We're bidding on a tender from a regional plant protection service. They need a folding, battery-powered multirotor that sprays crops where tractors can't go, such as wet paddies, terraces and ditch banks. Call it 1,000 aircraft a year. Price carries half the score, so aim for a works cost under 3,500 dollars without the battery. We're a mid-sized drone maker with our own machining, sheet cutting, electronics and assembly. Moulders, foundries, extruders, laminate makers and rubber shops are all within reach.

It carries 16 L (16 kg) of liquid and flies for 0.12 h on one pack, starting full and averaging no more than 4.5 kW. It should empty the tank in five minutes of spraying over a 4 m swath. The crews already own the packs: 44.4 V, 22 Ah, 5.8 kg, 165 x 237 x 112 mm, with an AS150 plug. Two people carry it across a field, so 26 kg at most with the pack in and the tank empty. Folded, with everything that sticks out, it has to fit a space 1.3 m square and 0.75 m high in their vans. One person folds it without tools.

It lives outdoors, in the wet, with chemicals on everything and rough landings. If one motor stops it has to come down under control, even if it loses its heading, because there are people in these fields. Crews pour from cans, so give them a filler at least 70 mm wide that they can reach with the pack in place. The tender also asks that a broken arm can be changed at the field edge with hex keys.

## Design

**What the numbers ask for**

The dry budget is 20.9 kg: frame 7, six drives 6.6, spray system 1, avionics 0.5, battery 5.8. Adding up the pieces in the materials below, with wiring, gives an estimated 23.4 kg. I therefore size for 39.4 kg with a full tank, which is 387 N or 64 N per rotor in hover.

- Hover is estimated at 3,200 rpm. At the top speed of 4,600 rpm each rotor gives 64.4 x (4600/3200)² = 133 N, or 798 N in all.
- For a rough landing I take 2 g on one skid: 2 x 387 / 2 legs = 387 N per leg.

**How many rotors**

All three options have the same total disc area and 52 mm between discs.

| Rotors | Disc | Motor circle radius | Verdict |
|---|---|---|---|
| 4 | 933 mm | 697 mm | Most compact, but with one motor dead only an opposite pair balances: 2 x 200 = 400 N against 387 N leaves nothing to steer with |
| 6 | 762 mm | 814 mm | Four can carry it: 4 x 133 = 532 N against 387 N |
| 8 | 660 mm | 930 mm | Two more drives, joints and looms, on a wider circle |

Six it is. Power settles the disc size. Ideal hover power is 64.4^1.5 / √(2 x 1.225 x 0.456) = 489 W per rotor. With 0.7 for the propeller and 0.85 for the motor, six take 4.9 kW full and about 2.3 kW empty, a mean of 3.6 kW. Discs of 559 mm would shorten the arms but need 3.6 x 762/559 = 4.9 kW on average, over the limit.

**Folding into the van**

| Fold | Result |
|---|---|
| Downward | The guard reaches 438 + 73 = 511 mm below a pin line that is 495 mm up, so it hits the ground |
| Arms unplugged | Power contacts in the wet at every joint |
| Sideways, 112.5° | Looms stay whole; about 1,150 x 1,035 mm over the guards |

Each arm swings on a 6 mm pin 28 mm to the side of its tube's axis. Two half shells close face to face. A ribbed sleeve on an M48 x 2 thread draws its conical mouth over both. It backs off 15 mm, seven and a half turns by hand, to a bonded stop ring. At full thrust the joint sees 133 x 0.438 = 58 N m. The hinges are moulded in PA6-GF30, because six sets of machined hinges would eat the cost target. Each propeller has two blades that fold back along the arm.

**Tank, pack and body in one stack**

The tank hangs between the legs with the pack on its roof. A pack on top of the body would cover the hatch, and every arm's plugs lie under that hatch. The filler sits on a raised nose ahead of the pack. The pack lifts over its rubber stops and slides out to the rear, under a body that leaves about 20 mm above it.

The body is two 2.5 mm plates held 52 mm apart by twelve tube clamps; six standoffs carry the hatch in the upper one. Each arm lies in two clamps 50 mm apart. Lift loads the outer one with 133 x 718/50 = 1.9 kN, shared by two M3 screws at 190 MPa each.

**Phenolic or carbon**

Cost decides this. Arms, legs and the lesser plates are phenolic laminate. The arm is a 40 x 36 mm tube, whose stress at the outer clamp is 133 x 664 / 2,161 mm³ = 41 MPa. Six arms hold 3.7 m of tube, about 1.2 kg; aluminium would double that. Only the bottom and top plates are carbon: in phenolic they would creep to their limit at about 143 and 155 N in the tank, by estimate, against 157 N.

**The drive**

| Item | Needed | Available |
|---|---|---|
| Hover torque, full tank | 489/0.7 W at 335 rad/s = 2.1 N m | 2.5 N m rated |
| Torque at 4,600 rpm | 2.1 x 2.07 = 4.3 N m | 5 N m peak |
| Speed | 4,600 rpm | 110 rpm/V x 44.4 V = 4,880 unloaded; under load, 4,600 takes a full pack |
| Controller current | 58 A at peak torque | 80 A |

The propeller is driven directly, with no gearbox. The shaft is 12 mm in two sealed 6901 bearings 23 mm apart. The controller is bedded in epoxy on the floor of a die-cast pod, which is its heat sink.

A blade of about 72 g, centred at 150 mm radius, pulls 0.072 x 0.150 x 482² = 2.5 kN. That is 44 MPa in its 6 mm pivot in double shear. The root is 28 x 10 mm, cored with furrows so that it moulds without a thick lump. The airfoil sits 2 mm above the root's middle, so that the pull works against the bending from lift.

**Spraying**

Sixteen litres in five minutes is 3.2 L/min. Two 3.5 L/min diaphragm pumps feed a six-way distributor. A drop rod under each pod puts the nozzles into the downwash. The two side arms carry twin heads, making eight nozzles.

**Pieces, materials and processes at 1,000 a year**

| Pieces | Material | Process and what it asks |
|---|---|---|
| Bottom and top plates | Carbon fibre laminate | Routed flat, fibres in four directions; cut edges sealed, as carbon conducts |
| Hatch plate, tray, pump plate | Phenolic laminate | Routed flat, the same thickness |
| Arm and leg tubes | Phenolic laminate | Sawn, jig-drilled |
| Canopy, lower shell | ASA | Moulded, 1.8 mm walls |
| Hinges, sleeves, blades, guards, tees, nozzle mounts | PA6-GF30 | Moulded with draft; threads and true bores cut afterwards |
| Pod bases and caps | Aluminium A380 | Die-cast, 2 mm walls |
| Tube clamps | Aluminium 6061-T6 | Milled from flat bar |
| Stator carriers, bells | Aluminium 6061-T6 | Turned, then milled |
| Leg sockets, tank brackets | Aluminium 6061-T6 | Mitred from extrusions |
| Propeller hubs | Aluminium 7075-T6 | Milled |
| Tank | HDPE | Rotationally moulded, 3 mm wall |

Bought: motor stators and magnets, controllers, bearings, avionics, radar, camera, pumps, flow meter, nozzles, fittings and fasteners.

**Cables and hoses**

Each arm's two 12 AWG wires and throttle pair run inside the tube and through the hinge bore. They plug into a power board and a signal board in the body. The 16 mm² main leads carry 100 A in hover at 36 kg. There is no main switch; the pack's plug is the isolator. Pump cables and the 8 mm riser hose follow the legs, and 6 mm hoses run under the arms.

**Assembly and service**

1. Bottom plate with clamps, boards, lower shell and leg sockets.
2. Skids and legs; the tank slides in from the front.
3. Arms, pods, motors, guards and drop nozzles.
4. Top plate, hatch, canopy, propellers, pack.

To change an arm, take off the canopy and hatch, loosen four clamp screws through holes in the top plate and remove one retaining screw. Then pull two plugs and a hose. The antenna's arm takes longer, since the mast is clamped to its tube and the antenna's cable passes a grommet in the lower shell.

**Check against the brief**

The model that follows still lacks the stronger hinges and blades and the arm fuses called for below. All of them hold up its release.

- 16 L: about 16.5 L by estimate, only 3% over, so the first moulded tanks have to be filled and measured.
- 16 kg carried: thrust met. Body plates met by estimate: carbon is at least twice as strong in bending as phenolic, so their limit lies above 2 x 143 = 286 N in the tank, against 157 N. Lasting strength missed at the hinge knuckles and the blades' eyes, as told below. Arm tubes not shown: their 41 MPa has to be set against the laminate's lasting strength when damp.
- 0.12 h: met by sum. 977 Wh x 0.8 / 4,930 W = 0.16 h, even at full weight throughout.
- 4.5 kW average: 3.6 kW by sum, to be tested. Lift-off takes 4.9 kW.
- Owners' pack and plug: met, with 1 mm free at each end between the stops, about 20 mm above, and an AS150 socket.
- 26 kg dry: met as drawn, 20.9 kg budget and 23.4 kg by tally; to be weighed again with the stronger hinges and blades and the fuses.
- Folded space: met, about 1,150 x 1,035 x 640 mm.
- Folding without tools: met.
- Five-minute emptying: 7 L/min of open pump flow; flow at nozzle pressure to be tested.
- 4 m swath: to be tested.
- Motor failure: thrust is there, but four motors then need 2.1 x 6/4 = 3.2 N m each, over the rated 2.5, so it must land at once; control to be tested. Missed where a motor stops through a short in its arm, which can stop all six as long as the arms have no fuses.
- Filler: met, 80 mm at the strainer's mouth and 73 mm at its foot, ahead of the pack. The camera overhangs its rear edge, about 136 mm above, so crews pour from the front.
- Arm change with hex keys: met.
- Wet use: to be tested. The foam leg seals keep out splashes only.
- Chemicals: not shown. Samples of every exposed material have to be soaked in the crews' sprays, and any that suffers replaced.
- Rough landings: to be tested, once the legs' bending under 387 N is worked out.
- Cost: not costed; prices at 1,000 a year have to be added up against the 3,500 dollars before the bid. Phenolic laminate, moulded hinges and bought motor sets serve it.

Weak spots, all open until the work named is done:

- The hinge knuckle and the blade's eye have local stresses near the nylon's fatigue limit in loaded hover, by estimate. First hinges get a proof load and first blades a spin test. Neither shows fatigue, so both places need more section, proven by cyclic tests on damp parts over a set service life; the weight comes out of the 2.6 kg left under 26 kg.
- A full tank starts above the 36 kg that the wiring's hover current assumes, at about 110 A. Each arm's share, 4,930 / 6 / 44.4 = 18.5 A, is within the 27 A its wires are drawn for; the heat in the main leads and power board has to be measured, up to 150 A, and that in an arm's wires at the 144 / 4 = 36 A of a landing on four motors, which is over those 27 A.
- All six motors at top speed would draw some 300 A through a 150 A socket, so full thrust is for short bursts. The flight controller gets no current reading, so it holds the lasting draw to 150 A by a throttle limit, which costs some climb. The limit is set from currents measured on the first aircraft, before any is delivered. It must bear on climb alone and never on a landing on four motors, so it has to lift when a motor stops. Such a landing takes about 4,930 x √(6/4) / 42 = 144 A when the pack is down to its 42 V landing mark, only 4% under the socket's rating and still to be measured.
- Arm looms have no fuses, and a pod has no plug of its own. A short in one arm could start a fire or stop all six motors, so each arm needs a fuse on the power board that holds at full thrust yet blows before the pack's own protection cuts out; its size has to be worked out and tried on the owners' pack.

design.py (build123d, millimetres) builds the pieces and their assembly, and ends with product, the parts list, where each made piece names the folder of its shop programs. Its other words: bodies: what moves as one, the first standing still; joins: how the copies of a body hold; joints: a tree, each at 0 in the pose drawn; stops: copies that meet at the end of a range; order: each copy with the way it comes from, and how far; show: about six seconds of the product at work; comes_out: pulls right out; carries: the load of its use; yearly: how many are made in a year; spec: the ratings, loads, sizes and flows of such a product; drives: what moves each axis; tools: tool points with their payload; balances: it walks, flies, swims or balances; harnesses: wires and cables with their ends, holds and runs, cut to length; tolerances: datums, sizes and fits that matter, by piece. Part 1 of 4:

FILE: design.py
import math
from functools import cache

from build123d import *


# Layout. In an arm's frame X runs outward from the centre, and z = 0 is the tube's axis.
ARMS, ARM_Z, ROTOR_X, ROTOR_RPM = 6, 495, 814, 4600  # top speed on a full pack
TUBE_D, TUBE_WALL, TUBE_START = 40, 2, 80
PLAY = 0.1  # of clamp bores before tightening
BOND_GAP = 0.2  # at the narrow end of moulded sockets, so that the largest tube reaches its seat
GRIP, STRETCH = 0.05, 1.025  # interference of pushed-in plugs; stretch of soft sleeves
DRAFT = 0.6
ROTOR_ANGLES = (88, 150, 28, 77, 136, 22)
BLADE_LAGS = ((7, -6), (4, -5), (-3, 3), (7, -7), (3, -3), (2, -2))

# Centre body
PLATE_T, DECK_Z = 2.5, 26
PLATE_EDGE = [(132, -48), (146, -46), (154, -38), (154, 38), (146, 46), (132, 48)]
HATCH_EDGE = [(76, -31), (76, 31)]
HATCH_GAP, HATCH_SLOTS = 1, [(x, y) for x in (-27, 27) for y in (-42, -24, 24, 42)]
CLAMP_XS, CLAMP_T, CLAMP_W = (96, 146), 8, 72
CLAMP_SCREW_Y, PLATE_SCREW_Y = 24.5, 32.3
CAP_W, CAP_GAP, CAP_EAR, CAP_CROWN = 56.6, 0.6, 18, 24.5
LIMIT_X = TUBE_START - 1.5
STANDOFF_R, STANDOFF_D = 72, 6.35
PORT_R, PORT_D, PORT_ANGLES, PORT_PITCH = 88, 12, (30, 270, 330), 6
SENSOR_CABLE_D, PUMP_CABLE_D, MAIN_LEAD_D = 3.6, 4.5, 7.6
BOARD_T, POWER_BOARD_R, SIGNAL_BOARD_R = 1.6, 71, 47
BOARD_HOLES = [(x, y) for x in (-36, 36) for y in (-21, 21)]
POWER_SPACER, SIGNAL_SPACER, PILLAR_L = 8, 3, 10
POWER_Z, SIGNAL_Z = -DECK_Z - PLATE_T - POWER_SPACER - BOARD_T, -DECK_Z + SIGNAL_SPACER
POWER_SOCKET_R, SIGNAL_SOCKET_R = 55, 41
AUX_SOCKETS = [(0, 56), (0, -56)]
LEAD_R, LEAD_ANGLE, LEAD_PITCH, LEAD_HOLE_D, LEAD_PORT_D = 62, 150, 15, 5.8, 30
VOLTS, HOVER_AMPS, AVIONICS_AMPS, PUMP_AMPS = 44.4, 16.4, 0.3, 1.3
ARM_AMPS, PHASE_AMPS = 27, 29  # at the rated torque
THROTTLE_NETS = ["PWM3", "PWM4", "PWM5", "PWM6", "PWM1", "PWM2", "GND"]
CONTROLLER, CONTROLLER_PAD_T = (38, 54, 16), 3
REGULATOR, REGULATOR_AT = (47, 34, 24), (0, -124)
MODULE, POWER_MODULE_AT, RECEIVER_AT = (28, 26, 14), (-15, 125), (15, 125)
AERIALS, AERIAL_L, AERIAL_STUD, AERIAL_PORT = [(98, 103), (-98, 103)], 60, 6.5, (0, PORT_R)

# Canopy and lower shell
SHELL_WALL, SHELL_R = 1.8, 163
SHELL_PLAN = [(46, -174), (52, -158.2), (111, -124.1), (143, -92), (163, -34), (163, 34), (143, 92), (111, 124.1), (42, 164)]
CANOPY_ROWS = [(0, 0), (31, 1), (66, 26)]  # height, inset
BELLY_ROWS = [(0, 0), (-31, 1), (POWER_Z - PILLAR_L, 14)]
ROOF_R, ROOF_Z, SPINE_Z = 600, 59.5, 61
SPINE_HALF, SPINE_Y, SPINE_R, SPINE_LEAN = 65, 30, 760, 20
SHOULDER_R, SHOULDER_Z, SHOULDER_SLOPE = 170, 22, 35
ARM_PORT_D, BELLY_Z, SHELL_BOSS_R = 47, BELLY_ROWS[-1][0], 120
SKIRT_DROP, SKIRT_GAP, SKIRT_T = 6, 0.6, 1.6  # the canopy laps over the lower shell and sheds water
LEG_PORT, LEG_SEAL_T = [(-23, -23), (19, -23), (28, -9), (28, 9), (19, 23), (-23, 23)], 12
COVER_T, COVER_LAP = 2, 4.5  # the power board comes out through the lower shell
COVER_Z = BELLY_Z - COVER_T
COVER_DRAINS = [(0, -66), (0, 66)]
TAB_W, TAB_T, TAB_H, TAB_SCREW_Z = 14, 3, 13, 7
CAMERA, CAMERA_Z, CAMERA_SCREW_X, LAMP_X = (100, 27, 36), -14, 20, 33
DISTRIBUTOR_D, DISTRIBUTOR_H, DISTRIBUTOR_PORT_R, DISTRIBUTOR_PORT_Z, DISTRIBUTOR_SCREW_X = 40, 20, 34, -12, 12

# Folding joint; its x is measured from the pin
HINGE_X, PIN_Y, PIN_D, FOLD = 376, 28, 6, 112.5
SOCKET_START, SOCKET_D, INNER_SEAT, OUTER_SEAT = -58, 47, -15, 60
BLOCK_START, LUG_R, LUG_Z, FORK_Z, FORK_BACK = -14, 12, 26, 13, -10.5
SHOULDER_L, PIN_SEAT_Z, PIN_SEAT_Y, PIN_WASHER_T = 50, -23.6, 19, 1  # the nut seats on the shoulder and leaves the fork free
NECK_D, NECK_BORE, LOOM_BORE, KNUCKLE_R = 51, 42, 35, 7.5
BORE_FLAT = PIN_Y - KNUCKLE_R - 0.8
KNUCKLE_WALL, KNUCKLE_WEB, HEEL_GAP = 5, 3, 0.2  # under lift the knuckle's inner wall pulls, and the half shell's heel butts on the fork
KNUCKLE_BLEND, HEEL_FILLET_L, HEEL_FILLET_H = 12, 6.5, 3  # the knuckle flows into the half shell with no sharp corner
FLARE_L = 5  # the fork's cheeks are bevelled inside, and clear the heel's fillets as the arm folds
CONE_START, TONGUE_END, CONE_D = 39, 52, 48.6  # the sleeve's cone draws the two halves together
THREAD_D, THREAD_PITCH, THREAD_START, THREAD_END = 48, 2, 59, 85
SPIGOT_D, SPIGOT_END = 44, 104
SLEEVE_D, SLEEVE_L, SLEEVE_BORE, SLEEVE_TRAVEL, FLUTES = 58, 66, 51.6, 15, 12
STOP_RING_D, STOP_RING_L, STOP_RING_X = 50.4, 11, 95
NUT_START, NUT_END = THREAD_START - CONE_START, STOP_RING_X - SLEEVE_TRAVEL - CONE_START
CROSS_BOLT_X, CROSS_BOLT_Z = -27, 24.5
SOCKET_SCREWS, SOCKET_SCREW_Y = [(-46, 1), (-24, 1), (-46, -1)], 24
DOWEL_X, DOWEL_D, DOWEL_L = 77, 4, 45  # pins the outer tube; the sleeve covers it over all its travel
CLIP_AT, CLIP_REACH, CLIP_W, CLIP_Z, CLIP_LUG_Z = (6, -34), 65, 12, 17, 5
CLIP_JAW, CLIP_IN, CLIP_OUT = 5.2, -6, 142
HOSE_CLIP_XS, HOSE_Z = (272, 672), -32

# Pod; its x is measured from the rotor's axis
POD_D, POD_FOOT_D, POD_DEPTH, POD_WALL, POD_FLOOR = 88, 80, 34, 2, 4
TROUGH_START, TUBE_END, POD_CAP_END, POD_EAR_Y, POD_EAR_T = -96, -48, -45.5, 30, 5
POD_EAR_X, GATE_LAND = -83, 14
POD_KEY_X, POD_KEY_Z = -66, -26  # a screw into a hole of the tube sets the rotor upright and keeps the pod on
POD_SCREWS = [(POD_EAR_X + x, y) for x in (-6, 6) for y in (-26.3, 26.3)]
MOTOR_SCREW_R, MOTOR_FLANGE_T = 39.5, 4
NOZZLE_SCREWS, GUARD_SCREWS, FLANGE_T = [(0, -16), (0, 16)], [(27, -14), (27, 14)], 4.5
LENS_X, LENS_D = -27, 10
DRAIN_Y, DRAIN_D = -31, 2.5
ESC, ESC_X = (44, 44, 16), 3
GUARD_HALF, GUARD_R, GUARD_TOP_R, GUARD_TOP, GUARD_BAND, GUARD_T = 62, 67, 71, 24, 10, 2.5
GUARD_POSTS = (-60, -30, 0, 30, 60)

# Motor, 81 x 18 stator
BELL_D, BELL_Z, BELL_TOP = 88.6, 14, 44
RING_BORE, RING_TOP, MAGNET_BORE = 85.6, 39.5, 81.6
RING_SEAT_D, RING_SEAT_Z, BELL_BORE, BELL_CEILING = RING_BORE + 0.04, 35.2, 82, 38.5  # the ring is shrunk on, with retaining compound
FAN_SLOTS, FAN_R, FAN_W, FAN_TOP = 12, 28, 11.113, 42  # slots under the closed top draw air up through the windings
STATOR_D, STATOR_Z, STATOR_H, STATOR_BORE, STATOR_TEETH, POLES = 81, 17, 18, 30, 36, 42
CARRIER_H, CARRIER_DECK, CARRIER_BORE = 11, 8, 70
RIM_POCKET_R, RIM_POCKET_W, RIM_POCKET_HALF = 37.5, 9, 32
BEARING_D, BEARING_W, SHAFT_D, BEARING_ZS = 24, 6, 12, (8, 31)
CARRIER_TOP, SEAT_D = BEARING_ZS[1] + BEARING_W, BEARING_D - 0.01  # sealed 6901 bearings in M7 seats
SPACER_D, SPACER_BORE, SPACER_L = 14.287, 12.1, BEARING_ZS[1] - BEARING_ZS[0] - BEARING_W
JOURNAL_D, BELL_SEAT_D = SHAFT_D - 0.012, SHAFT_D + 0.03  # g6 slides through the bearings by hand; r6 in the bell
PILOT_D, PILOT_H, SHAFT_END = 15, 2, 3.5
SHIM_T, CIRCLIP_D, CIRCLIP_T = 1, 9, 1.1  # the shim is chosen to take up the end play
PHASE_X, PHASE_HOLE_D = 25.5, 14

# Propeller, 30 x 9 inch
PROP_R, PROP_PITCH, BLADE_PIVOT_X, BLADE_FOLD = 381, 229, 28, 102
HUB_W, HUB_T, HUB_BLOCK, HUB_PLATE_T, HUB_PLATE_BORE = 26, 6, 26, 3.04, 10
HUB_FOOT_W, HUB_FOOT_T, HUB_CORE_D, HUB_EAR_Z, PIVOT_L = 44, 3, 19, 3.5, 20
HUB_STOP_L = 22  # between the roots, which meet its corners when folded
ROOT_W, ROOT_T, ROOT_L, WASHER_T = 28, 10, 16, 0.5  # the hub plate covers all but the root's rim
FURROW_W, FURROW_R, FURROW_SKIN = 2, 0.7, 3.6  # furrows along the load core out the eye and the shank's underside
FURROW_X, INNER_FURROW_Y, OUTER_FURROW_Y = 6, 3.4, 10  # the outer pair joins round the eye
BLADE_OFFSET, EDGE_CROWN = 2, 0.05  # the airfoil lies above the root's middle, so that its pull works against the lift; crowned edges draw from the mould
BUSH_D, BUSH_BORE, BUSH_L, BLADE_EYE_D = 7.938, 6.1, ROOT_T + 1.7, 8.2  # the bush is clamped solid; a wave washer sets the friction
HUB_SEAT = HUB_EAR_Z + HUB_T
HUB_H = HUB_SEAT + BUSH_L - 0.2
HUB_SCREWS = [(x, y) for x in (-9, 9) for y in (-17.5, 17.5)]
BLADE_PIVOTS, NUT_WELL_D = [(BLADE_PIVOT_X, 0), (-BLADE_PIVOT_X, 0)], 10  # the pivots' locknuts sink into the bell, under the hub's ears
# A row: radius, leading and trailing edge, thickness, thickness at the edges, share of the pitch
SHANK_ROWS = [(BLADE_PIVOT_X + ROOT_L, ROOT_W / 2, -ROOT_W / 2, ROOT_T, ROOT_T, 0), (58, 14.5, -18, 9.6, 4.4, 0.35), (78, 16, -29, 8, 1.6, 0.7), (110, 19, -35, 5.6, 0.7, 1)]
BLADE_ROWS = [*SHANK_ROWS, (160, 20, -34, 4.6, 0.6, 1), (220, 18, -29, 3.9, 0.6, 1), (280, 15, -22, 3.2, 0.6, 1), (335, 12, -15, 2.5, 0.6, 1),
              (370, 9, -11, 2, 0.6, 1), (PROP_R, 5, -8, 1.6, 0.6, 1)]

# Drop nozzle
BOOT_D, BOOT_END, INLET_Z, INLET_END = 22, -83, -60, -64
MOUNT_CORE, INLET_D, INLET_FACE, INLET_TIP = 18, 8, -15.6, -8
ROD_D, ROD_WALL, ROD_TOP, ROD_END = 15.875, 1.5, -70, -207
ROD_PITCH, ROD_TAP_DRILL, ROD_THREAD_L, ROD_SEAL_T, ROD_SEAT = 1.058, 14.684, 18, 4, -66.6  # 5/8-24 UNEF at both ends
VALVE_Z, SPRAY_Z, TWIN_Y, TWIN_DROP, TWIN_SPLAY = -224, -245, 20, 34, 20

# Undercarriage; in a leg's frame z runs up the leg from the skid's axis, and X points outward
SKID_X, SKID_Z, SKID_D, SKID_WALL, SKID_L = 272, 18, 19.05, 1.5, 500
CUSHION_L = 110
LEG_D, LEG_WALL, LEG_Y, LEG_LEAN, LEG_START = 20, 2, 70, 20, 21
LEAN = math.radians(LEG_LEAN)
LEG_TOP = (ARM_Z - DECK_Z - PLATE_T - SKID_Z) / math.cos(LEAN)
LEG_END = LEG_TOP - LEG_D / 2 * math.tan(LEAN)
COLLAR_D, SLIT, PINCH_X, PINCH_HALF = 26, 1.5, 17, 5
LEG_SOCKET_L, LEG_SOCKET_SCREWS, LEG_PINCH_ZS = 48, [(x, y) for x in (-10, 10) for y in (-15, 15)], (-43, -32)
TEE_H, TEE_W, TEE_EAR, TEE_WAIST = 52, 30, 6.5, 7
TEE_SCREWS, TEE_WAIST_Z = [(-17.5, 45), (17.5, 45)], 14.5
BRACKET_L, BRACKET_REACH = 37, 47
SPRING_PIN_D, TEE_PIN_Z, BRACKET_PIN_Z = 3, 31, -20  # flush pins set and keep tees and brackets on their tubes
HOLDER_AT, HOLDER_T, HOLDER_Y, BATTERY_SOCKET = 388, 9, 33, (12, 25, 30)
SOCKET_FLANGE_L, SOCKET_FLANGE_T, SOCKET_SLEEVE, SOCKET_PITCH = 42, 4, 8, 12
FLANGE_SCREWS = [(0, HOLDER_Y + s * 17) for s in (-1, 1)]

# Tank, about the product's own origin. Its corner points lie TANK_R inside the skin.
TANK_R, TANK_WALL = 10, 3
TANK_UPPER = [(158, -165, 255), (158, 160, 255), (124, 221, 255), (128, -262, 255), (158, -165, 264), (158, 160, 264), (124, 221, 264),
              (119, -280, 264), (119, -280, 270), (62, -280, 294), (62, 221, 294), (140, -150, 280), (140, 160, 280)]
TANK_LOWER = [(122, -180, 259), (122, 185, 259), (104, 215, 259), (104, -256, 259), (119, -125, 153), (119, 175, 153), (101, 208, 153),
              (101, -146, 153), (40, -112, 148), (40, 130, 148)]
TANK_TOP, SADDLE_Z, SADDLE_Y, LEDGE_Z, TANK_BOTTOM, TANK_PARTING = 304, 284, -132, 245, 138, 264
TANK_SCREW_X, LEDGE_INSERT, PLATE_INSERT = 153, (6, 8, 12.7), (4, 5.6, 8.1)  # thread, hole, length; heat-set, as the rotational mould holds no inserts
RIB_YS, RIB_TOP_W, RIB_FOOT_W, RIB_DEPTH = (-80, 110, 170), 30, 16, 12  # ribs lead the battery's weight to the side walls
RIB_L, AIRWAY_W = 180, 20  # a gap in the middle of each rib lets the air behind it out to the filler
FLOAT_D, WIDE_WASHER_T = 7.5, 1.6  # wide holes take up the scatter of the tank's inserts
FILLER_Y, FILLER_D, FILLER_PITCH, FILLER_BORE, FILLER_H = -224, 104, 3, 88, 22  # turned necks are welded to the tank
FILLER_CAP_D, FILLER_CAP_H, CAP_WALL, GASKET_T, GASKET_FITTED = 110, 23, 2.5, 2, 1.7
CAP_CORE_D, RELIEF_Z, STRAINER_H = 99.6, -0.3, 44
CAP_RIBS, CAP_RIB_R, CAP_RIB_D = 16, 53.3, 5
VENT_AT, VENT_STUD_AT = (-3, 22), (31, -6)
VENT_D, BREATHER_D, BREATHER_TOP = 11, 7, 4
OUTLET_Y, OUTLET_D, OUTLET_PITCH, OUTLET_BORE, OUTLET_H, OUTLET_CAP_H, OUTLET_CAP_T = 10, 30, 2, 18, 19, 18, 6
TRAY_W, TRAY_YS, TRAY_SCREWS, PLATE_LIFT = 184, (-129, 150), [(s * x, y) for s in (-1, 1) for x, y in ((62, -120), (93, 140))], 3
TRAY_Z = SADDLE_Z + PLATE_LIFT
BATTERY, BATTERY_Y = (165, 237, 112), 8
GRIP_STRIP, GRIP_STRIP_X, BUFFER_D, BUFFER_H = (10, 210, 1.5), 71, 15, 10
BUFFERS = [(x, BATTERY_Y + s * (BATTERY[1] / 2 + BUFFER_D / 2 + 1)) for x in (-35, 35) for s in (-1, 1)]
STRAP_YS, STRAP_W, STRAP_T = (-86, 94), 25, 1.5
PUMP_PLATE_SCREWS = [(x, y) for x in (-30, 30) for y in (-95, 85)]
PUMP_X, PUMP_Y, PUMP_Z, PUMP_BARB = 90, -55, -34, 38
TAIL_D, BARB_D, TAIL_CLAMP_X = 6.5, 7.5, 26  # for hose of 6 mm bore
TEE_PORT_X, ELBOW_STEP, ELBOW_L = 20, 16, 22
PUMP_SCREWS = [(x, y) for x in (-27, 27) for y in (-52, -26)]
RADAR, RADAR_Y, RADAR_SCREWS = (68, 76, 20), -180, [(-15, -160), (15, -160)]
METER_Y, METER_END, METER_SCREWS = 55, 70, [(0, 78), (0, 102)]
MAST_X, MAST_D, MAST_FOOT, MAST_TOP, MAST_CLAMP_T = 228, 6.35, 23, 130, 9
ANTENNA_D, ANTENNA_H = 62, 15

CUT, KEEP = Mode.SUBTRACT, Mode.INTERSECT
UP, DOWN = (0, 0, 1), (0, 0, -1)
ON_BASE = (Align.CENTER, Align.CENTER, Align.MIN)
COARSE = {3: 0.5, 4: 0.7, 5: 0.8, 6: 1}


def slope(length, angle=DRAFT):
    return length * math.tan(math.radians(angle))


def radial(radius, angle, side=0):
    c, s = math.cos(math.radians(angle)), math.sin(math.radians(angle))
    return radius * c - side * s, radius * s + side * c


def around(points):
    """The points of one arm's sector, repeated for all arms."""
    return [radial(x, 360 / ARMS * k, y) for k in range(ARMS) for x, y in points]


def both_sides(points):
    return [*points, *((-p[0], *p[1:]) for p in reversed(points))]


def outline(points, plane=Plane.XY, radius=0, inset=0):
    with BuildSketch(plane) as sketch:
        clockwise = sum(a[0] * b[1] - a[1] * b[0] for a, b in zip(points, [*points[1:], points[0]])) < 0
        Polygon(*(points[::-1] if clockwise else points), align=None)
        if inset:
            offset(amount=-inset, kind=Kind.INTERSECTION)
        if radius:
            fillet(sketch.vertices(), radius)
    return sketch.sketch


def patch(x0, x1, y0, y1, plane=Plane.XY, radius=0):
    return outline([(x0, y0), (x1, y0), (x1, y1), (x0, y1)], plane, radius)


def turned(profile, mode=Mode.ADD):
    """Revolves (radius, z) points about Z."""
    revolve(outline(profile, Plane.XZ), Axis.Z, mode=mode)


def turned_x(profile, mode=Mode.ADD):
    """Revolves (x, diameter) steps about X."""
    revolve(outline([(profile[0][0], 0), *((x, d / 2) for x, d in profile), (profile[-1][0], 0)]), Axis.X, mode=mode)


def boss(d, at, along, length, taper=0, mode=Mode.ADD):
    plane = Plane(at, z_dir=along)
    add(Solid.make_cone(d / 2, d / 2 - slope(length, taper), length, plane) if taper else Solid.make_cylinder(d / 2, length, plane), mode=mode)


def core_out(points, face, depth, radius=1):
    """A drafted pocket under a face; depth runs along the face's normal."""
    shrink = slope(abs(depth), 1.2)
    loft([outline(points, face, radius), outline(points, face.offset(depth), radius - shrink, shrink)], mode=CUT)


def hole(at, along, d, depth, **more):
    return {"at": list(at), "along": list(along), "d": d, "depth": depth, **more}


def tapped(at, along, size, depth):
    return hole(at, along, size - COARSE[size], depth + 4 * COARSE[size], tap=size, tap_depth=depth)


def drill(holes):
    for h in holes:
        start = Vector(h["at"]) - Vector(h["along"]) * 0.5
        boss(h.get("ream", h["d"]), start, h["along"], h["depth"] + 0.5, mode=CUT)
        if "tap" in h:
            boss(h["tap"], start, h["along"], h["tap_depth"] + 0.5, mode=CUT)


def pierce(points, d):
    with Locations(*points):
        Circle(d / 2, mode=CUT)


# ---- Centre body

STANDOFFS = around([radial(STANDOFF_R, 30)])
PLATE_SCREWS = around([(x, y) for x in CLAMP_XS for y in (-PLATE_SCREW_Y, PLATE_SCREW_Y)])
PORTS = [radial(PORT_R, angle) for angle in PORT_ANGLES]
LEAD_PORT = radial(LEAD_R, LEAD_ANGLE)
SHELL_BOSSES = around([(SHELL_BOSS_R, 0)])
LEG_TOP_X = SKID_X - LEG_TOP * math.sin(LEAN)
LEG_SCREWS = [(sx * LEG_TOP_X + x, sy * LEG_Y + y) for sx in (1, -1) for sy in (-sx, sx) for x, y in LEG_SOCKET_SCREWS]
LEG_PORT_X = LEG_TOP_X + slope(-DECK_Z - PLATE_T - BELLY_Z - LEG_SEAL_T / 2, LEG_LEAN)
LEG_PORTS = [Rot(0, 0, turn) * Pos(LEG_PORT_X, y, BELLY_Z) for turn in (0, 180) for y in (-LEG_Y, LEG_Y)]


def make_bottom_plate():
    with BuildPart() as plate:
        with BuildSketch():
            add(outline(around(PLATE_EDGE[2:4]), radius=4))
            pierce(PLATE_SCREWS + STANDOFFS + BOARD_HOLES + LEG_SCREWS + SHELL_BOSSES + around([(LIMIT_X, 0)]), 3.4)
            pierce(PORTS, PORT_D + 2)
            pierce([AERIAL_PORT], 9)
            with PolarLocations(POWER_SOCKET_R, ARMS):
                RectangleRounded(14, 26, 2, mode=CUT)
            with Locations(*AUX_SOCKETS):
                RectangleRounded(20, 12, 2, mode=CUT)
        extrude(amount=PLATE_T)
    return plate.part


def make_top_plate():
    with BuildPart() as plate:
        with BuildSketch():
            add(outline(around(PLATE_EDGE), radius=4))
            add(outline(around(HATCH_EDGE), radius=6), mode=CUT)
            pierce(PLATE_SCREWS, 3.4)
            pierce(around([(x, y) for x in CLAMP_XS for y in (-CLAMP_SCREW_Y, CLAMP_SCREW_Y)]), 5)
            pierce(around([(CLAMP_XS[0], 0)]), 6.5)
        extrude(amount=PLATE_T)
    return plate.part


def make_hatch_plate():
    with BuildPart() as plate:
        with BuildSketch():
            add(outline(around(HATCH_EDGE), radius=5, inset=HATCH_GAP))
            pierce(STANDOFFS, 3.4)
            with Locations(*HATCH_SLOTS):
                RectangleRounded(22, 9, 2, mode=CUT)
        extrude(amount=PLATE_T)
    return plate.part


# Saddle and cap lie flat: their Y is the product's up, their Z runs along the arm.
SADDLE_HOLES = [*(tapped((s * PLATE_SCREW_Y, e * DECK_Z, CLAMP_T / 2), (0, -e, 0), 3, 7) for s in (-1, 1) for e in (-1, 1)),
                *(tapped((s * CLAMP_SCREW_Y, 0, CLAMP_T / 2), (0, -1, 0), 3, 8) for s in (-1, 1))]
CLAMP_CAP_HOLES = [hole((s * CLAMP_SCREW_Y, CAP_GAP, CLAMP_T / 2), (0, 1, 0), 3.4, CAP_EAR) for s in (-1, 1)] + [tapped((0, CAP_CROWN, CLAMP_T / 2), (0, -1, 0), 3, 6)]


def make_clamp_saddle():
    post = CAP_W / 2 + 0.2
    with BuildPart() as saddle:
        with BuildSketch() as section:
            RectangleRounded(CLAMP_W, 2 * DECK_Z, 0.8)
            add(patch(-post, post, 0, 2 * DECK_Z, radius=2.5), mode=CUT)
            Circle((TUBE_D + PLAY) / 2, mode=CUT)
            pierce([(-22.5, -18.5), (22.5, -18.5)], 10)
        extrude(amount=CLAMP_T)
        drill(SADDLE_HOLES)
    return saddle.part


def make_clamp_cap():
    half, cheek = CAP_W / 2, CLAMP_SCREW_Y - 6
    with BuildPart() as cap:
        with BuildSketch():
            add(outline(both_sides([(half - 1.4, CAP_GAP), (half, CAP_GAP + 1.4), (half, CAP_EAR), (cheek, CAP_EAR), (8, CAP_CROWN)])))
            Circle((TUBE_D + PLAY) / 2, mode=CUT)
        extrude(amount=CLAMP_T)
        drill(CLAMP_CAP_HOLES)
    return cap.part


STANDOFF_HOLES = [tapped((0, 0, 0), UP, 3, 9), tapped((0, 0, 2 * DECK_Z), DOWN, 3, 9)]


def make_standoff():
    with BuildPart() as standoff:
        Cylinder(STANDOFF_D / 2, 2 * DECK_Z, align=ON_BASE)
        drill(STANDOFF_HOLES)
    return standoff.part


def make_arm_grommet():
    bore, neck = TUBE_D / STRETCH / 2, ARM_PORT_D / 2
    with BuildPart() as grommet:
        turned([(bore, -5), (neck - 0.5, -5), (neck, -3), (neck, 0), (neck + 4, 0), (neck + 3.5, 2.5), (bore + 1.5, 5), (bore, 5)])
    return grommet.part


def faceted(rows, wall):
    with BuildPart() as body:
        loft([outline(both_sides(SHELL_PLAN), Plane.XY.offset(z), inset=inset + wall * (1.2 if inset > 1 else 1)) for z, inset in rows], ruled=True)
    return body.part


@cache
def canopy_body(wall=0):
    with BuildPart() as roof:
        with Locations((0, 0, SPINE_Z - ROOF_R)):
            Cylinder(ROOF_R - wall, 200, rotation=(0, 90, 0))
        for side in (-1, 1):
            with Locations(Pos(side * (SPINE_HALF - SPINE_R), SPINE_Y, -1) * Rot(0, 0, 90)):
                Cone(SPINE_R - wall + slope(SPINE_Z, SPINE_LEAN), SPINE_R - wall - slope(9, SPINE_LEAN), SPINE_Z + 9, align=ON_BASE, mode=KEEP)
        with Locations((0, 0, ROOF_Z - ROOF_R)):
            Sphere(ROOF_R - wall, rotation=(0, 90, 0))
    with BuildPart() as body:
        add(faceted(CANOPY_ROWS, wall))
        add(roof.part, mode=KEEP)
        for angle in (32, 148, 212, 328):
            facet = Plane((*radial(SHOULDER_R, angle), SHOULDER_Z), z_dir=(*radial(slope(1, SHOULDER_SLOPE), angle), 1))
            split(bisect_by=facet.offset(-wall), keep=Keep.BOTTOM)
    return body.part


@cache
def belly_body(wall=0):
    (z, inset), rows = BELLY_ROWS[-1], BELLY_ROWS[:-1]
    return faceted([*rows, (z + wall, inset - 0.7 * wall)], wall)


def on_wall(a, b, share):
    """A place on the seam between two corners of the plan; its Z points outward, its Y up."""
    run = Vector(b) - Vector(a)
    return Plane(Vector(a) + run * share, x_dir=run, z_dir=(run.Y, -run.X, 0))


PLAN = both_sides(SHELL_PLAN)
TABS = [on_wall(PLAN[i], PLAN[i + 1], share) for i, share in ((3, 0.35), (5, 0.65), (8, 0.25), (8, 0.75), (11, 0.35), (13, 0.65))]
TAB_FACE = SHELL_WALL + 0.25
CANOPY_HOLES = [hole(tab.from_local_coords((0, TAB_SCREW_Z, 0)), -tab.z_dir, 3.4, 4) for tab in TABS]
NOSE_Y = SHELL_PLAN[0][1]
BELLY_HOLES = [*(hole(tab.from_local_coords((0, TAB_SCREW_Z, -TAB_FACE)), -tab.z_dir, 4, 5) for tab in TABS),
               *(hole((x, NOSE_Y, CAMERA_Z), (0, 1, 0), d, 5) for x, d in ((-CAMERA_SCREW_X, 3.4), (0, 9), (CAMERA_SCREW_X, 3.4)))]


def arm_ports(mode):
    for k in range(ARMS):
        boss(ARM_PORT_D, (*radial(SHELL_R - 8, 60 * k), 0), (*radial(1, 60 * k), 0), 12, mode=mode)


def canopy_skirt():
    """Open where the arms' grommets and the camera cover the seam."""
    out, half = SKIRT_GAP + SKIRT_T, ARM_PORT_D / 2 + 4.5
    with BuildPart() as skirt:
        add(faceted([(-SKIRT_DROP, -out - 0.15), (1, -out), (3.5, 0.4)], 0))
        add(faceted([(-SKIRT_DROP, -SKIRT_GAP - 0.15), (0, -SKIRT_GAP)], 0), mode=CUT)
        for k in range(ARMS):
            port = Plane((*radial(SHELL_R - 4, 60 * k), 0), (*radial(0, 60 * k, 1), 0), (*radial(1, 60 * k), 0))
            extrude(outline(both_sides([(half + 0.6, -SKIRT_DROP - 1), (half, 4)]), port), 10, (*radial(1, 60 * k), 0), mode=CUT)
        split(bisect_by=Plane((0, NOSE_Y + 1, 0), z_dir=(0, 1, slope(1, 3))))
    return skirt.part


def make_canopy(drilled=True):
    with BuildPart() as canopy:
        add(canopy_body())
        add(canopy_skirt())
        add(canopy_body(SHELL_WALL), mode=CUT)
        arm_ports(CUT)
        drill(CANOPY_HOLES * drilled)
    return canopy.part


def service_opening(lap=0):
    with BuildSketch() as opening:
        Circle(POWER_BOARD_R + 1.5 + lap)
        with Locations(LEAD_PORT):
            Circle(LEAD_PORT_D / 2 + 2.5 + lap)
    return opening.sketch


DISTRIBUTOR_SCREWS = [(s * DISTRIBUTOR_SCREW_X, 0) for s in (-1, 1)]


def make_service_cover():
    with BuildPart() as cover:
        with BuildSketch():
            add(service_opening(COVER_LAP))
            pierce(BOARD_HOLES + DISTRIBUTOR_SCREWS + COVER_DRAINS, 3.4)
            pierce([LEAD_PORT], LEAD_PORT_D)
        extrude(amount=COVER_T)
    return cover.part


def make_lower_shell(drilled=True):
    floor, seat, lean = BELLY_Z + SHELL_WALL, -DECK_Z - PLATE_T, 1 / CANOPY_ROWS[1][0]
    with BuildPart() as shell:
        add(belly_body())
        add(belly_body(SHELL_WALL), mode=CUT)
        arm_ports(CUT)
        for tab in TABS:
            back = TAB_FACE + TAB_T
            section = [(1, 0), (SHELL_WALL + 0.02, 0), (SHELL_WALL + 0.02 + TAB_H * lean, TAB_H), (back - 0.1, TAB_H), (back + 0.6, -36), (1.9, -31)]
            rib = extrude(outline(section, Plane(tab.origin, x_dir=-tab.z_dir, z_dir=tab.x_dir)), TAB_W, both=True, mode=Mode.PRIVATE)
            flanks = both_sides([(TAB_W / 2 + slope(TAB_H - BELLY_Z), BELLY_Z), (TAB_W / 2, TAB_H + 1)])
            add(rib & extrude(outline(flanks, tab), 10, both=True, mode=Mode.PRIVATE))
        for x, y in SHELL_BOSSES:
            boss(6, (x, y, seat), DOWN, seat - floor + 0.5, -1)
            boss(2.4, (x, y, seat), DOWN, seat - floor, 0.5, CUT)
        for port in LEG_PORTS:
            extrude(outline(LEG_PORT, Plane(port), 5), 14, taper=3, mode=CUT)
        for x, y in AERIALS:
            boss(6.4, (x, y, BELLY_Z), UP, SHELL_WALL, mode=CUT)
        extrude(Pos(0, 0, BELLY_Z) * service_opening(), SHELL_WALL + 1, mode=CUT)
        for x, y in PORTS:
            boss(PORT_D + 4, (x, y, BELLY_Z), UP, SHELL_WALL, mode=CUT)
        drill(BELLY_HOLES * drilled)
    return shell.part


def make_power_board():
    with BuildPart() as board:
        with BuildSketch():
            Circle(POWER_BOARD_R)
            pierce(BOARD_HOLES, 3.2)
            pierce([radial(LEAD_R, LEAD_ANGLE, s * LEAD_PITCH / 2) for s in (-1, 1)], LEAD_HOLE_D)
        extrude(amount=BOARD_T)
    return board.part


def make_signal_board():
    with BuildPart() as board:
        with BuildSketch():
            Circle(SIGNAL_BOARD_R)
            pierce(BOARD_HOLES, 3.2)
        extrude(amount=BOARD_T)
    return board.part


# ---- Arms

def make_ring(d, bore, length, holes=()):
    with BuildPart() as ring:
        with BuildSketch():
            Circle(d / 2)
            Circle(bore / 2, mode=CUT)
        extrude(amount=length)
        drill(holes)
    return ring.part


INNER_TUBE_L, OUTER_TUBE_L = HINGE_X + INNER_SEAT - TUBE_START, ROTOR_X + TUBE_END - HINGE_X - OUTER_SEAT
TIE_X, TIE_ANGLE, TIE_SPREAD = TUBE_START + 6, 50, 15  # two holes for the loom's cable tie
INNER_TUBE_HOLES = [*(hole((*radial(TUBE_D / 2, a), TIE_X - TUBE_START), (*radial(-1, a), 0), 3.4, 4) for a in (TIE_ANGLE - TIE_SPREAD, TIE_ANGLE + TIE_SPREAD)),
                    hole((0, TUBE_D / 2, CLAMP_XS[0] - TUBE_START), (0, -1, 0), 3.4, 5),
                    *(hole((0, s * TUBE_D / 2, HINGE_X + CROSS_BOLT_X - TUBE_START), (0, -s, 0), 4.3, 5) for s in (-1, 1)),
                    *(hole((s * TUBE_D / 2, 0, HINGE_X + x - TUBE_START), (-s, 0, 0), 3.4, 4) for x, s in SOCKET_SCREWS)]
OUTER_TUBE_HOLES = [*(hole((0, s * TUBE_D / 2, DOWEL_X - OUTER_SEAT), (0, -s, 0), DOWEL_D + 0.1, 5) for s in (-1, 1)),
                    hole((0, -TUBE_D / 2, ROTOR_X + POD_KEY_X - HINGE_X - OUTER_SEAT), (0, 1, 0), 4.2, 5)]


def make_inner_tube():
    return make_ring(TUBE_D, TUBE_D - 2 * TUBE_WALL, INNER_TUBE_L, INNER_TUBE_HOLES)


def make_outer_tube():
    return make_ring(TUBE_D, TUBE_D - 2 * TUBE_WALL, OUTER_TUBE_L, OUTER_TUBE_HOLES)


def lap(x0, x1, side):
    """What lies on one side of the faces on which the hinge halves butt."""
    return outline([(x0, slope(CONE_START - x0)), (x1, slope(CONE_START - x1)), (x1, side * 45), (x0, side * 45)])


def inner_hinge_room(end, mode):
    """Bore, fork and the side of the tongue."""
    turned_x([(INNER_SEAT, LOOM_BORE), (INNER_SEAT + 2, LOOM_BORE + 0.2), (FORK_BACK, NECK_BORE), (end, NECK_BORE + 2 * slope(end - FORK_BACK))], mode)
    narrow, wide = FORK_Z + slope(FORK_BACK), FORK_Z + slope(end)
    extrude(outline([(FORK_BACK, -narrow), (end, -wide), (end, wide), (FORK_BACK, narrow)], Plane.XZ.offset(-5)), -40, mode=mode)
    lip = FORK_Z + HEEL_FILLET_H
    bevel = [(LUG_R - FLARE_L, FORK_Z), (LUG_R, lip), (end, lip)]
    flare = outline([*((x, -z) for x, z in bevel), *bevel[::-1]], Plane.XZ.offset(-PIN_Y))
    extrude(flare, PIN_Y - 5, (0, -1, 0), mode=mode)
    revolve(flare, Axis((0, PIN_Y, 0), UP), 85, mode=mode)
    extrude(lap(LUG_R, end, 1), 30, both=True, mode=mode)


def inner_hinge_socket(mode):
    mouth = TUBE_D + BOND_GAP + 2 * slope(INNER_SEAT - SOCKET_START, 0.52)
    turned_x([(SOCKET_START, TUBE_D + 2), (SOCKET_START + 0.6, mouth), (INNER_SEAT, TUBE_D + BOND_GAP)], mode)


PIN_CORE_D = 5.5
LUG_POCKETS = [([(-11, 8.5), (9, 8.5), (9, 14.3), (-11, 14.3)], 4), ([(-11, 16.5), (9, 16.5), (9, 25), (6, 25), (2.5, 22), (-2.5, 22), (-6.5, 26.5), (-11, 26.5)], 9),
               ([(-11, 29), (-6.5, 29), (-1.5, 35), (-1.5, 37.2), (-11, 37.2)], 9), ([(1, 34.3), (4.5, 32.5), (6.4, 27.5), (9.3, 27.5), (6.8, 34.5), (1, 37.2)], 8)]
INNER_HINGE_HOLES = [hole((0, PIN_Y, LUG_Z), DOWN, 5.8, SHOULDER_L + 3, ream=PIN_D), *(tapped((x, s * SOCKET_SCREW_Y, 0), (0, -s, 0), 3, 5) for x, s in SOCKET_SCREWS)]


def make_inner_hinge(drilled=True):
    with BuildPart() as hinge:
        turned_x([(SOCKET_START, SOCKET_D - 2), (SOCKET_START + 1, SOCKET_D), (BLOCK_START - 1, SOCKET_D), (BLOCK_START + 1, NECK_D), (CONE_START, NECK_D), (TONGUE_END, CONE_D)])
        with BuildSketch() as fork:
            add(patch(BLOCK_START, LUG_R, -8, PIN_Y + LUG_R))
            fillet(fork.vertices().group_by(Axis.Y)[-1].sort_by(Axis.X)[-1], LUG_R)
        extrude(amount=LUG_Z, both=True, taper=1)
        with BuildSketch():
            with Locations((CLIP_AT[0], CLIP_AT[1] + 7)):
                SlotCenterToCenter(14, 11, rotation=90)
        extrude(amount=CLIP_LUG_Z, both=True, taper=1)
        heel, toe = (Vector(CLIP_AT) + Vector(radial(-reach, CLIP_OUT, -CLIP_W / 2)) for reach in (7, 14))  # the clip's side meets this horn when it is swung out
        extrude(outline([(heel.X, heel.Y), (toe.X, toe.Y), (toe.X + 2.5, toe.Y + 1), (toe.X + 7, -23), (heel.X - 1, -23)]), 2, both=True, taper=1)
        for x, s in SOCKET_SCREWS:
            boss(7, (x, s * SOCKET_SCREW_Y, 0), (0, -s, 0), 2, -20)
        extrude(patch(-20, 20, PIN_SEAT_Y, 45, Plane.XY.offset(PIN_SEAT_Z)), -3, mode=CUT)
        for s in (-1, 1):
            boss(11, (CROSS_BOLT_X, 0, s * CROSS_BOLT_Z), (0, 0, -s), 4, -10)
            boss(4.4, (CROSS_BOLT_X, 0, s * CROSS_BOLT_Z), (0, 0, -s), 7, DRAFT, CUT)
            boss(4.2, (*CLIP_AT, 0), (0, 0, s), CLIP_LUG_Z, -DRAFT, CUT)
            core_out([(3, -30), (9, -30), (9, -24.5), (3, -24.5)], Plane.XY.offset(s * 8), -s * 6.5)
            boss(PIN_CORE_D, (0, PIN_Y, s * (FORK_Z - 1)), (0, 0, s), LUG_Z - FORK_Z + 1, -DRAFT, CUT)
            for pocket, depth in LUG_POCKETS:
                core_out(pocket, Plane.XY.offset(s * LUG_Z), -s * depth, 0.8)
        inner_hinge_socket(CUT)
        inner_hinge_room(TONGUE_END + 1, CUT)
        drill(INNER_HINGE_HOLES * drilled)
    return hinge.part


def outer_hinge_room(start, mode):
    """The inside of the half shell, and the tongue's place."""
    end = TONGUE_END + 0.3
    with BuildPart(mode=Mode.PRIVATE) as room:
        turned_x([(start, NECK_BORE + 2 * slope(CONE_START - start)), (CONE_START, NECK_BORE), (end, LOOM_BORE + 1), (OUTER_SEAT, LOOM_BORE)])
        split(bisect_by=Plane((0, BORE_FLAT, 0), z_dir=(slope(1), 1, 0)), keep=Keep.BOTTOM)
    add(room.part, mode=mode)
    extrude(lap(start, end, -1), 30, both=True, mode=mode)


KNUCKLE_Z = FORK_Z - 0.2
OUTER_HINGE_HOLES = [hole((0, PIN_Y, KNUCKLE_Z), DOWN, 5.8, 2 * KNUCKLE_Z + 2, ream=PIN_D), *(hole((DOWEL_X, 0, s * THREAD_D / 2), (0, 0, -s), DOWEL_D, 7) for s in (-1, 1))]


def knuckle_flats(heel):
    """What lies between the knuckle's flats, and under their elliptical fillets at the half shell's heel."""
    toe, top = heel - HEEL_FILLET_L, KNUCKLE_Z + HEEL_FILLET_H
    with BuildPart() as flats:
        with BuildSketch(Plane.XZ):
            add(patch(toe, heel, -top, top))
            with Locations((toe, -top), (toe, top)):
                Ellipse(HEEL_FILLET_L, HEEL_FILLET_H, mode=CUT)
        extrude(amount=-NECK_D / 2)
        turned_x([(toe, NECK_D), (heel, NECK_D)], KEEP)
        extrude(patch(-LUG_R, CONE_START, 0, PIN_Y + LUG_R), KNUCKLE_Z, both=True)
    return flats.part


def make_outer_hinge(drilled=True):
    start, wall = LUG_R + HEEL_GAP, BORE_FLAT + KNUCKLE_WALL
    stop = Vector(0, PIN_Y) + Vector(radial(FORK_BACK, -FOLD, LUG_R))  # meets the back of the fork when the arm is folded
    with BuildPart() as hinge:
        turned_x([(start, NECK_D), (CONE_START, NECK_D), (TONGUE_END, CONE_D), (TONGUE_END + 2, SPIGOT_D), (THREAD_START - 1, SPIGOT_D), (THREAD_START + 1, THREAD_D),
                  (THREAD_END - 2, THREAD_D), (THREAD_END, SPIGOT_D), (SPIGOT_END - 0.4, SPIGOT_D), (SPIGOT_END, SPIGOT_D - 0.8)])
        with BuildSketch():
            with BuildLine():
                back = CenterArc((0, PIN_Y), KNUCKLE_R, 70, 200)
                blend = JernArc(back @ 1, back % 1, KNUCKLE_BLEND, -70)
                Polyline(blend @ 1, (CONE_START - 3, (blend @ 1).Y), (CONE_START - 3, NECK_D / 2 - 1.5), stop + (stop - back @ 0) * 0.2, back @ 0)
            make_face()
        add(extrude(amount=KNUCKLE_Z + HEEL_FILLET_H, both=True, taper=DRAFT, mode=Mode.PRIVATE) & knuckle_flats(start))
        for s in (-1, 1):
            boss(PIN_CORE_D, (0, PIN_Y, 0), (0, 0, s), KNUCKLE_Z, -DRAFT, CUT)
            core_out([(6, 24), (LUG_R, wall), (22, 22.2), (30, 22.2), (30, 23.9), (6, 31.3)], Plane.XY.offset(s * KNUCKLE_Z), s * (KNUCKLE_WEB / 2 - KNUCKLE_Z), 0.7)
        depth = SPIGOT_END - OUTER_SEAT
        turned_x([(OUTER_SEAT, TUBE_D + BOND_GAP), (SPIGOT_END, TUBE_D + BOND_GAP + 2 * slope(depth, 0.52))], CUT)
        outer_hinge_room(0, CUT)
        drill(OUTER_HINGE_HOLES * drilled)
    return hinge.part

def make_lock_sleeve(nut_d=THREAD_D):
    r, band = SLEEVE_D / 2, 13
    with BuildPart() as sleeve:
        turned([(NECK_D / 2, 0), (r - 0.6, 0), (r - 0.6 - slope(band), band), (r - 1.4, band + 0.5), (r - 1.4 - slope(SLEEVE_L - band), SLEEVE_L - 0.5), (r - 2.3, SLEEVE_L),
                (SLEEVE_BORE / 2, SLEEVE_L), (SLEEVE_BORE / 2 - 0.25, NUT_END), (nut_d / 2 - 0.2 * (nut_d < THREAD_D), NUT_END), (nut_d / 2, NUT_START),
                (CONE_D / 2 - 0.1, NUT_START - 0.5), (CONE_D / 2, TONGUE_END - CONE_START)])
        ribs = [outline([(r - 2.9, -w), (top, 0.6 - w), (top, w - 0.6), (r - 2.9, w)], Plane.XY.offset(z)) for z, top, w in ((0, r, 5.6), (SLEEVE_L - 4, r - 1.2, 4.8))]
        rib = loft(ribs, mode=Mode.PRIVATE)
        with PolarLocations(0, FLUTES):
            add(rib)
    return sleeve.part


STOP_RING = [(SPIGOT_D / 2 + 0.35, 0), (STOP_RING_D / 2, 0), (STOP_RING_D / 2, STOP_RING_L), (TUBE_D / 2 + 0.2, STOP_RING_L),
             (TUBE_D / 2 + 0.2, SPIGOT_END - STOP_RING_X), ((SPIGOT_D + BOND_GAP) / 2, SPIGOT_END - STOP_RING_X), ((SPIGOT_D + BOND_GAP) / 2, 0.3)]


def make_turned(profile):
    with BuildPart() as piece:
        turned(profile)
    return piece.part


def make_stop_ring():
    return make_turned(STOP_RING)


CLIP_POCKETS = [[(4.4, 7.4), (9.4, 7.4), (9.4, 1), (19, 1), (19, 12.4), (8, 14.5), (4.4, 14.5)], [(21, 1), (30, 1), (30, 10.3), (21, 12)], [(32, 1), (42.3, 1), (45, 10.4), (32, 9.9)]]


def clip_pivot(side, mode):
    boss(4.2, (0, side * (CLIP_LUG_Z - 0.01), 0), (0, side, 0), 40, -DRAFT, mode)


def make_transport_clip():
    """Lies flat: the pivot is its Y axis, and the jaws open toward +X."""
    inner = TUBE_D / 2 - 0.2
    outer = inner + CLIP_JAW

    def jaw(radius, angle):
        return Vector(CLIP_REACH, 0) + Vector(radial(radius, angle))

    with BuildPart() as clip:
        with BuildSketch():
            with BuildLine():
                Polyline((7, 0), (7, CLIP_LUG_Z), (-5, CLIP_LUG_Z), (-5, CLIP_Z), (8, CLIP_Z), (34, 12), jaw(outer, 146))
                RadiusArc(jaw(outer, 146), jaw(outer, 66), outer)
                Polyline(jaw(outer, 66), jaw(31, 53), jaw(28.5, 47), jaw(inner, 62))
                RadiusArc(jaw(inner, 62), jaw(inner, 180), -inner)
                mirror(about=Plane.XZ)
            make_face()
        extrude(amount=CLIP_W / 2, taper=DRAFT)
        mirror(about=Plane.XY)
        for s in (-1, 1):
            clip_pivot(s, CUT)
            for pocket in CLIP_POCKETS:
                for side in (-1, 1):
                    core_out([(x, side * y) for x, y in pocket], Plane.XY.offset(s * CLIP_W / 2), s * (1.3 - CLIP_W / 2))
    return clip.part


def make_hose_clip():
    with BuildPart() as clip:
        with BuildSketch():
            Circle(TUBE_D / 2 + 1.5)
            add(patch(-1.5, 1.5, HOSE_Z, 0))
            with Locations((0, HOSE_Z)):
                Circle(5)
            Circle(TUBE_D / STRETCH / 2, mode=CUT)
            pierce([(0, HOSE_Z)], 6)
        extrude(amount=2.5, both=True)
    return clip.part


MAST_PINCH = TUBE_D / 2 + 6
MAST_CLAMP_HOLES = [hole((0, MAST_FOOT + 10, MAST_CLAMP_T / 2), (0, -1, 0), MAST_D + 0.05, 10),
                    hole((-MAST_PINCH, PINCH_HALF, MAST_CLAMP_T / 2), (0, -1, 0), 3.4, 4.5), tapped((-MAST_PINCH, -1.3, MAST_CLAMP_T / 2), (0, -1, 0), 3, 6)]


def make_mast_clamp():
    with BuildPart() as clamp:
        with BuildSketch() as section:
            Circle(TUBE_D / 2 + 2)
            add(patch(-5, 5, 0, MAST_FOOT + 10))
            add(patch(-MAST_PINCH - 4, 0, -PINCH_HALF - 1, PINCH_HALF))
            fillet([v for v in section.vertices() if abs(math.hypot(v.X, v.Y) - TUBE_D / 2 - 2) < 0.01 and v.X < 10], 1.3)
            Circle((TUBE_D + PLAY) / 2, mode=CUT)
            add(patch(-40, 0, -1.3, 1.3), mode=CUT)
        extrude(amount=MAST_CLAMP_T)
        drill(MAST_CLAMP_HOLES)
    return clamp.part


def make_mast():
    with BuildPart() as mast:
        Cylinder(MAST_D / 2, MAST_TOP - MAST_FOOT, align=ON_BASE)
    return mast.part


# ---- Pods

MOTOR_SCREWS = [radial(MOTOR_SCREW_R, 45 + 90 * k) for k in range(4)]
POD_BASE_HOLES = [*(tapped((x, y, 0), DOWN, 3, POD_EAR_T + 2) for x, y in POD_SCREWS), *(hole((x, y, 0), DOWN, 3.4, MOTOR_FLANGE_T + 1) for x, y in MOTOR_SCREWS),
                  *(tapped((x, y, -POD_DEPTH), UP, 3, POD_FLOOR + 1) for x, y in NOZZLE_SCREWS + GUARD_SCREWS), hole((0, DRAIN_Y, -POD_DEPTH), UP, DRAIN_D, POD_FLOOR + 2),
                  tapped((POD_KEY_X, 0, POD_KEY_Z), UP, 4, 8)]
POD_CAP_HOLES = [hole((x, y, CAP_GAP), UP, 3.4, POD_EAR_T) for x, y in POD_SCREWS]
TROUGH_D = TUBE_D + 2 * POD_WALL + 1


def pod_bay():
    top, foot, floor = POD_D / 2 - POD_WALL, POD_FOOT_D / 2 - POD_WALL, POD_FLOOR - POD_DEPTH
    with BuildPart() as bay:
        turned([(0, 0), (top, 0), (foot + 0.8, floor + 1.5), (foot - 0.8, floor), (0, floor)])
        for x, y in MOTOR_SCREWS:
            boss(12, (x, y, 0), DOWN, POD_DEPTH, -2, CUT)
    return bay.part


def pod_trough(mode):
    turned_x([(TROUGH_START - 4, TUBE_D + PLAY), (TUBE_END, TUBE_D + PLAY), (TUBE_END + 0.4, LOOM_BORE), (-25, LOOM_BORE)], mode)


def pod_cap_room(mode):
    turned_x([(TROUGH_START - 4, TUBE_D + PLAY), (TUBE_END, TUBE_D + PLAY), (TUBE_END + 0.8, 21), (POD_CAP_END + 4, 21)], mode)


def make_pod_base(drilled=True):
    top, foot = POD_D / 2, POD_FOOT_D / 2
    with BuildPart() as base:
        turned_x([(TROUGH_START, TUBE_D), (TROUGH_START + 0.6, TROUGH_D), (-25, TROUGH_D)])
        split(bisect_by=Plane.XY, keep=Keep.BOTTOM)
        turned([(0, 0), (top, 0), (foot + 0.2, 2 - POD_DEPTH), (foot - 2, -POD_DEPTH), (0, -POD_DEPTH)])
        extrude(patch(TROUGH_START + 1, -70, -POD_EAR_Y, POD_EAR_Y, Plane((0, 0, 0), (1, 0, 0), DOWN), 4), POD_EAR_T + 1, taper=2)
        extrude(patch(top - 4, top, -GATE_LAND / 2, GATE_LAND / 2, Plane((0, 0, 0), (1, 0, 0), DOWN)), 2.2, taper=1)
        boss(9, (POD_KEY_X, 0, POD_KEY_Z), UP, 5, -10)
        add(pod_bay(), mode=CUT)
        pod_trough(CUT)
        with BuildSketch(Plane.XY.offset(-POD_DEPTH)):
            with PolarLocations(MOTOR_SCREW_R + 5, 4, 45):
                SlotCenterToCenter(10, 9)
        extrude(amount=POD_DEPTH - MOTOR_FLANGE_T, taper=2, mode=CUT)
        boss(LENS_D + 0.5 + BOND_GAP, (LENS_X, 0, -POD_DEPTH), UP, POD_FLOOR, 3, CUT)
        drill(POD_BASE_HOLES * drilled)
    return base.part


def make_pod_cap(drilled=True):
    with BuildPart() as cap:
        turned_x([(TROUGH_START, TUBE_D), (TROUGH_START + 0.6, TROUGH_D), (POD_CAP_END - 1, TROUGH_D), (POD_CAP_END, 20)])
        extrude(patch(TROUGH_START + 1, -70, -POD_EAR_Y, POD_EAR_Y, radius=4), POD_EAR_T, taper=2)
        pod_cap_room(CUT)
        split(bisect_by=Plane.XY.offset(CAP_GAP))
        drill(POD_CAP_HOLES * drilled)
    return cap.part


def make_lamp_lens():
    r = LENS_D / 2
    return make_turned([(r - 1.5, POD_FLOOR - 0.5), (r, POD_FLOOR - 0.5), (r + 0.25, 0), (r + 4, 0), (r + 3.5, -2), (r, -5), (0, -6), (0, -4), (r - 2, -3)])


def sector(start, end, reach=150):
    return outline([(0, 0), radial(reach, start), radial(reach, (start + end) / 2), radial(reach, end)])


GUARD_FOOT, GUARD_SILL, GUARD_LINTEL = -POD_DEPTH - FLANGE_T, -POD_DEPTH, GUARD_TOP - GUARD_BAND


def guard_radius(z):
    """The cone that has the posts inside it and the band outside."""
    return GUARD_R + (GUARD_TOP_R - GUARD_R) * (z - GUARD_FOOT) / (GUARD_TOP - GUARD_FOOT)


def make_pod_guard():
    with BuildPart() as guard:
        for z0, z1, thick in ((GUARD_FOOT, GUARD_SILL, -GUARD_T), (GUARD_LINTEL, GUARD_TOP, GUARD_T)):
            turned([(guard_radius(z0), z0), (guard_radius(z0) + thick, z0), (guard_radius(z1) + thick, z1), (guard_radius(z1), z1)])
        ends = [Pos(guard_radius(z), 0, z) * outline([(-3, -1.4), (0, -2.2), (0.8, -1.6), (0.8, 1.6), (0, 2.2), (-3, 1.4)]) for z in (GUARD_FOOT + 0.5, GUARD_TOP - 1)]
        post = loft(ends, mode=Mode.PRIVATE)
        with Locations(*(Rot(0, 0, angle * 0.98) for angle in GUARD_POSTS)):
            add(post)
        with BuildSketch(Plane.XY.offset(GUARD_FOOT)):
            Circle(36)
            Circle(24, mode=CUT)
            for post in GUARD_POSTS:
                for root in {max(post - 15, 4 - GUARD_HALF), min(post + 15, GUARD_HALF - 4)}:
                    a, b = Vector(radial(34, root)), Vector(radial(GUARD_R - 1.8, post * 0.98))
                    SlotCenterPoint((a + b) / 2, b, 3)
        extrude(amount=FLANGE_T)
        extrude(sector(-GUARD_HALF, GUARD_HALF), 60, both=True, mode=KEEP)
        drill([hole((x, y, GUARD_FOOT), UP, 3.4, FLANGE_T) for x, y in GUARD_SCREWS])
    return guard.part


CARRIER_OUTSIDE = [(STATOR_BORE / 2 - 0.52, CARRIER_TOP), (STATOR_BORE / 2 - 0.02, CARRIER_TOP - 0.5), (STATOR_BORE / 2 - 0.02, STATOR_Z), (STATOR_BORE / 2 + 2, STATOR_Z),
                   (STATOR_BORE / 2 + 2, CARRIER_H), (POD_D / 2 - 1, CARRIER_H), (POD_D / 2, CARRIER_H - 1), (POD_D / 2, 0)]
CARRIER_LOWER = [(CARRIER_BORE / 2, 0), (CARRIER_BORE / 2 - 1, CARRIER_DECK), (BEARING_D / 2 + 0.3, CARRIER_DECK), (SEAT_D / 2, CARRIER_DECK + 0.3),
                 (SEAT_D / 2, BEARING_ZS[0] + BEARING_W), (BEARING_D / 2 - 1.5, BEARING_ZS[0] + BEARING_W)]
CARRIER_UPPER = [(BEARING_D / 2 + 0.3, CARRIER_TOP), (SEAT_D / 2, CARRIER_TOP - 0.3), (SEAT_D / 2, BEARING_ZS[1]), (BEARING_D / 2 - 1.5, BEARING_ZS[1])]
CARRIER_HOLES = [*(tapped((x, y, 0), UP, 3, CARRIER_H + 1) for x, y in MOTOR_SCREWS), hole((PHASE_X, 0, CARRIER_DECK), UP, PHASE_HOLE_D, 4)]


def rim_pockets():
    arcs = [Edge.make_circle(RIM_POCKET_R, start_angle=90 * k - RIM_POCKET_HALF, end_angle=90 * k + RIM_POCKET_HALF) for k in range(4)]
    with BuildSketch() as pockets:
        for arc in arcs:
            SlotArc(arc, RIM_POCKET_W)
    return pockets.sketch


def make_stator_carrier():
    with BuildPart() as carrier:
        turned(CARRIER_OUTSIDE + CARRIER_LOWER + CARRIER_UPPER[::-1])
        extrude(rim_pockets(), CARRIER_DECK, UP, mode=CUT)
        drill(CARRIER_HOLES)
    return carrier.part


BELL_SPIGOT = [(RING_SEAT_D / 2 - 0.3, RING_SEAT_Z), (RING_SEAT_D / 2, RING_SEAT_Z + 0.3), (RING_SEAT_D / 2, RING_TOP), (BELL_D / 2, RING_TOP)]
BELL_OVER = [(25, BELL_TOP), (BELL_D / 2 - 0.5, BELL_TOP - 0.6), (BELL_D / 2, BELL_TOP - 1.1)]
BELL_HUB_R = 7.8
BELL_LEAD_IN = [(SHAFT_D / 2 + 0.3, BELL_TOP), (SHAFT_D / 2, BELL_TOP - 0.6)]
BELL_HOLES = [*(tapped((x, y, BELL_TOP), DOWN, 3, 7) for x, y in HUB_SCREWS), *(hole((x, y, BELL_TOP), DOWN, NUT_WELL_D, 3) for x, y in BLADE_PIVOTS)]
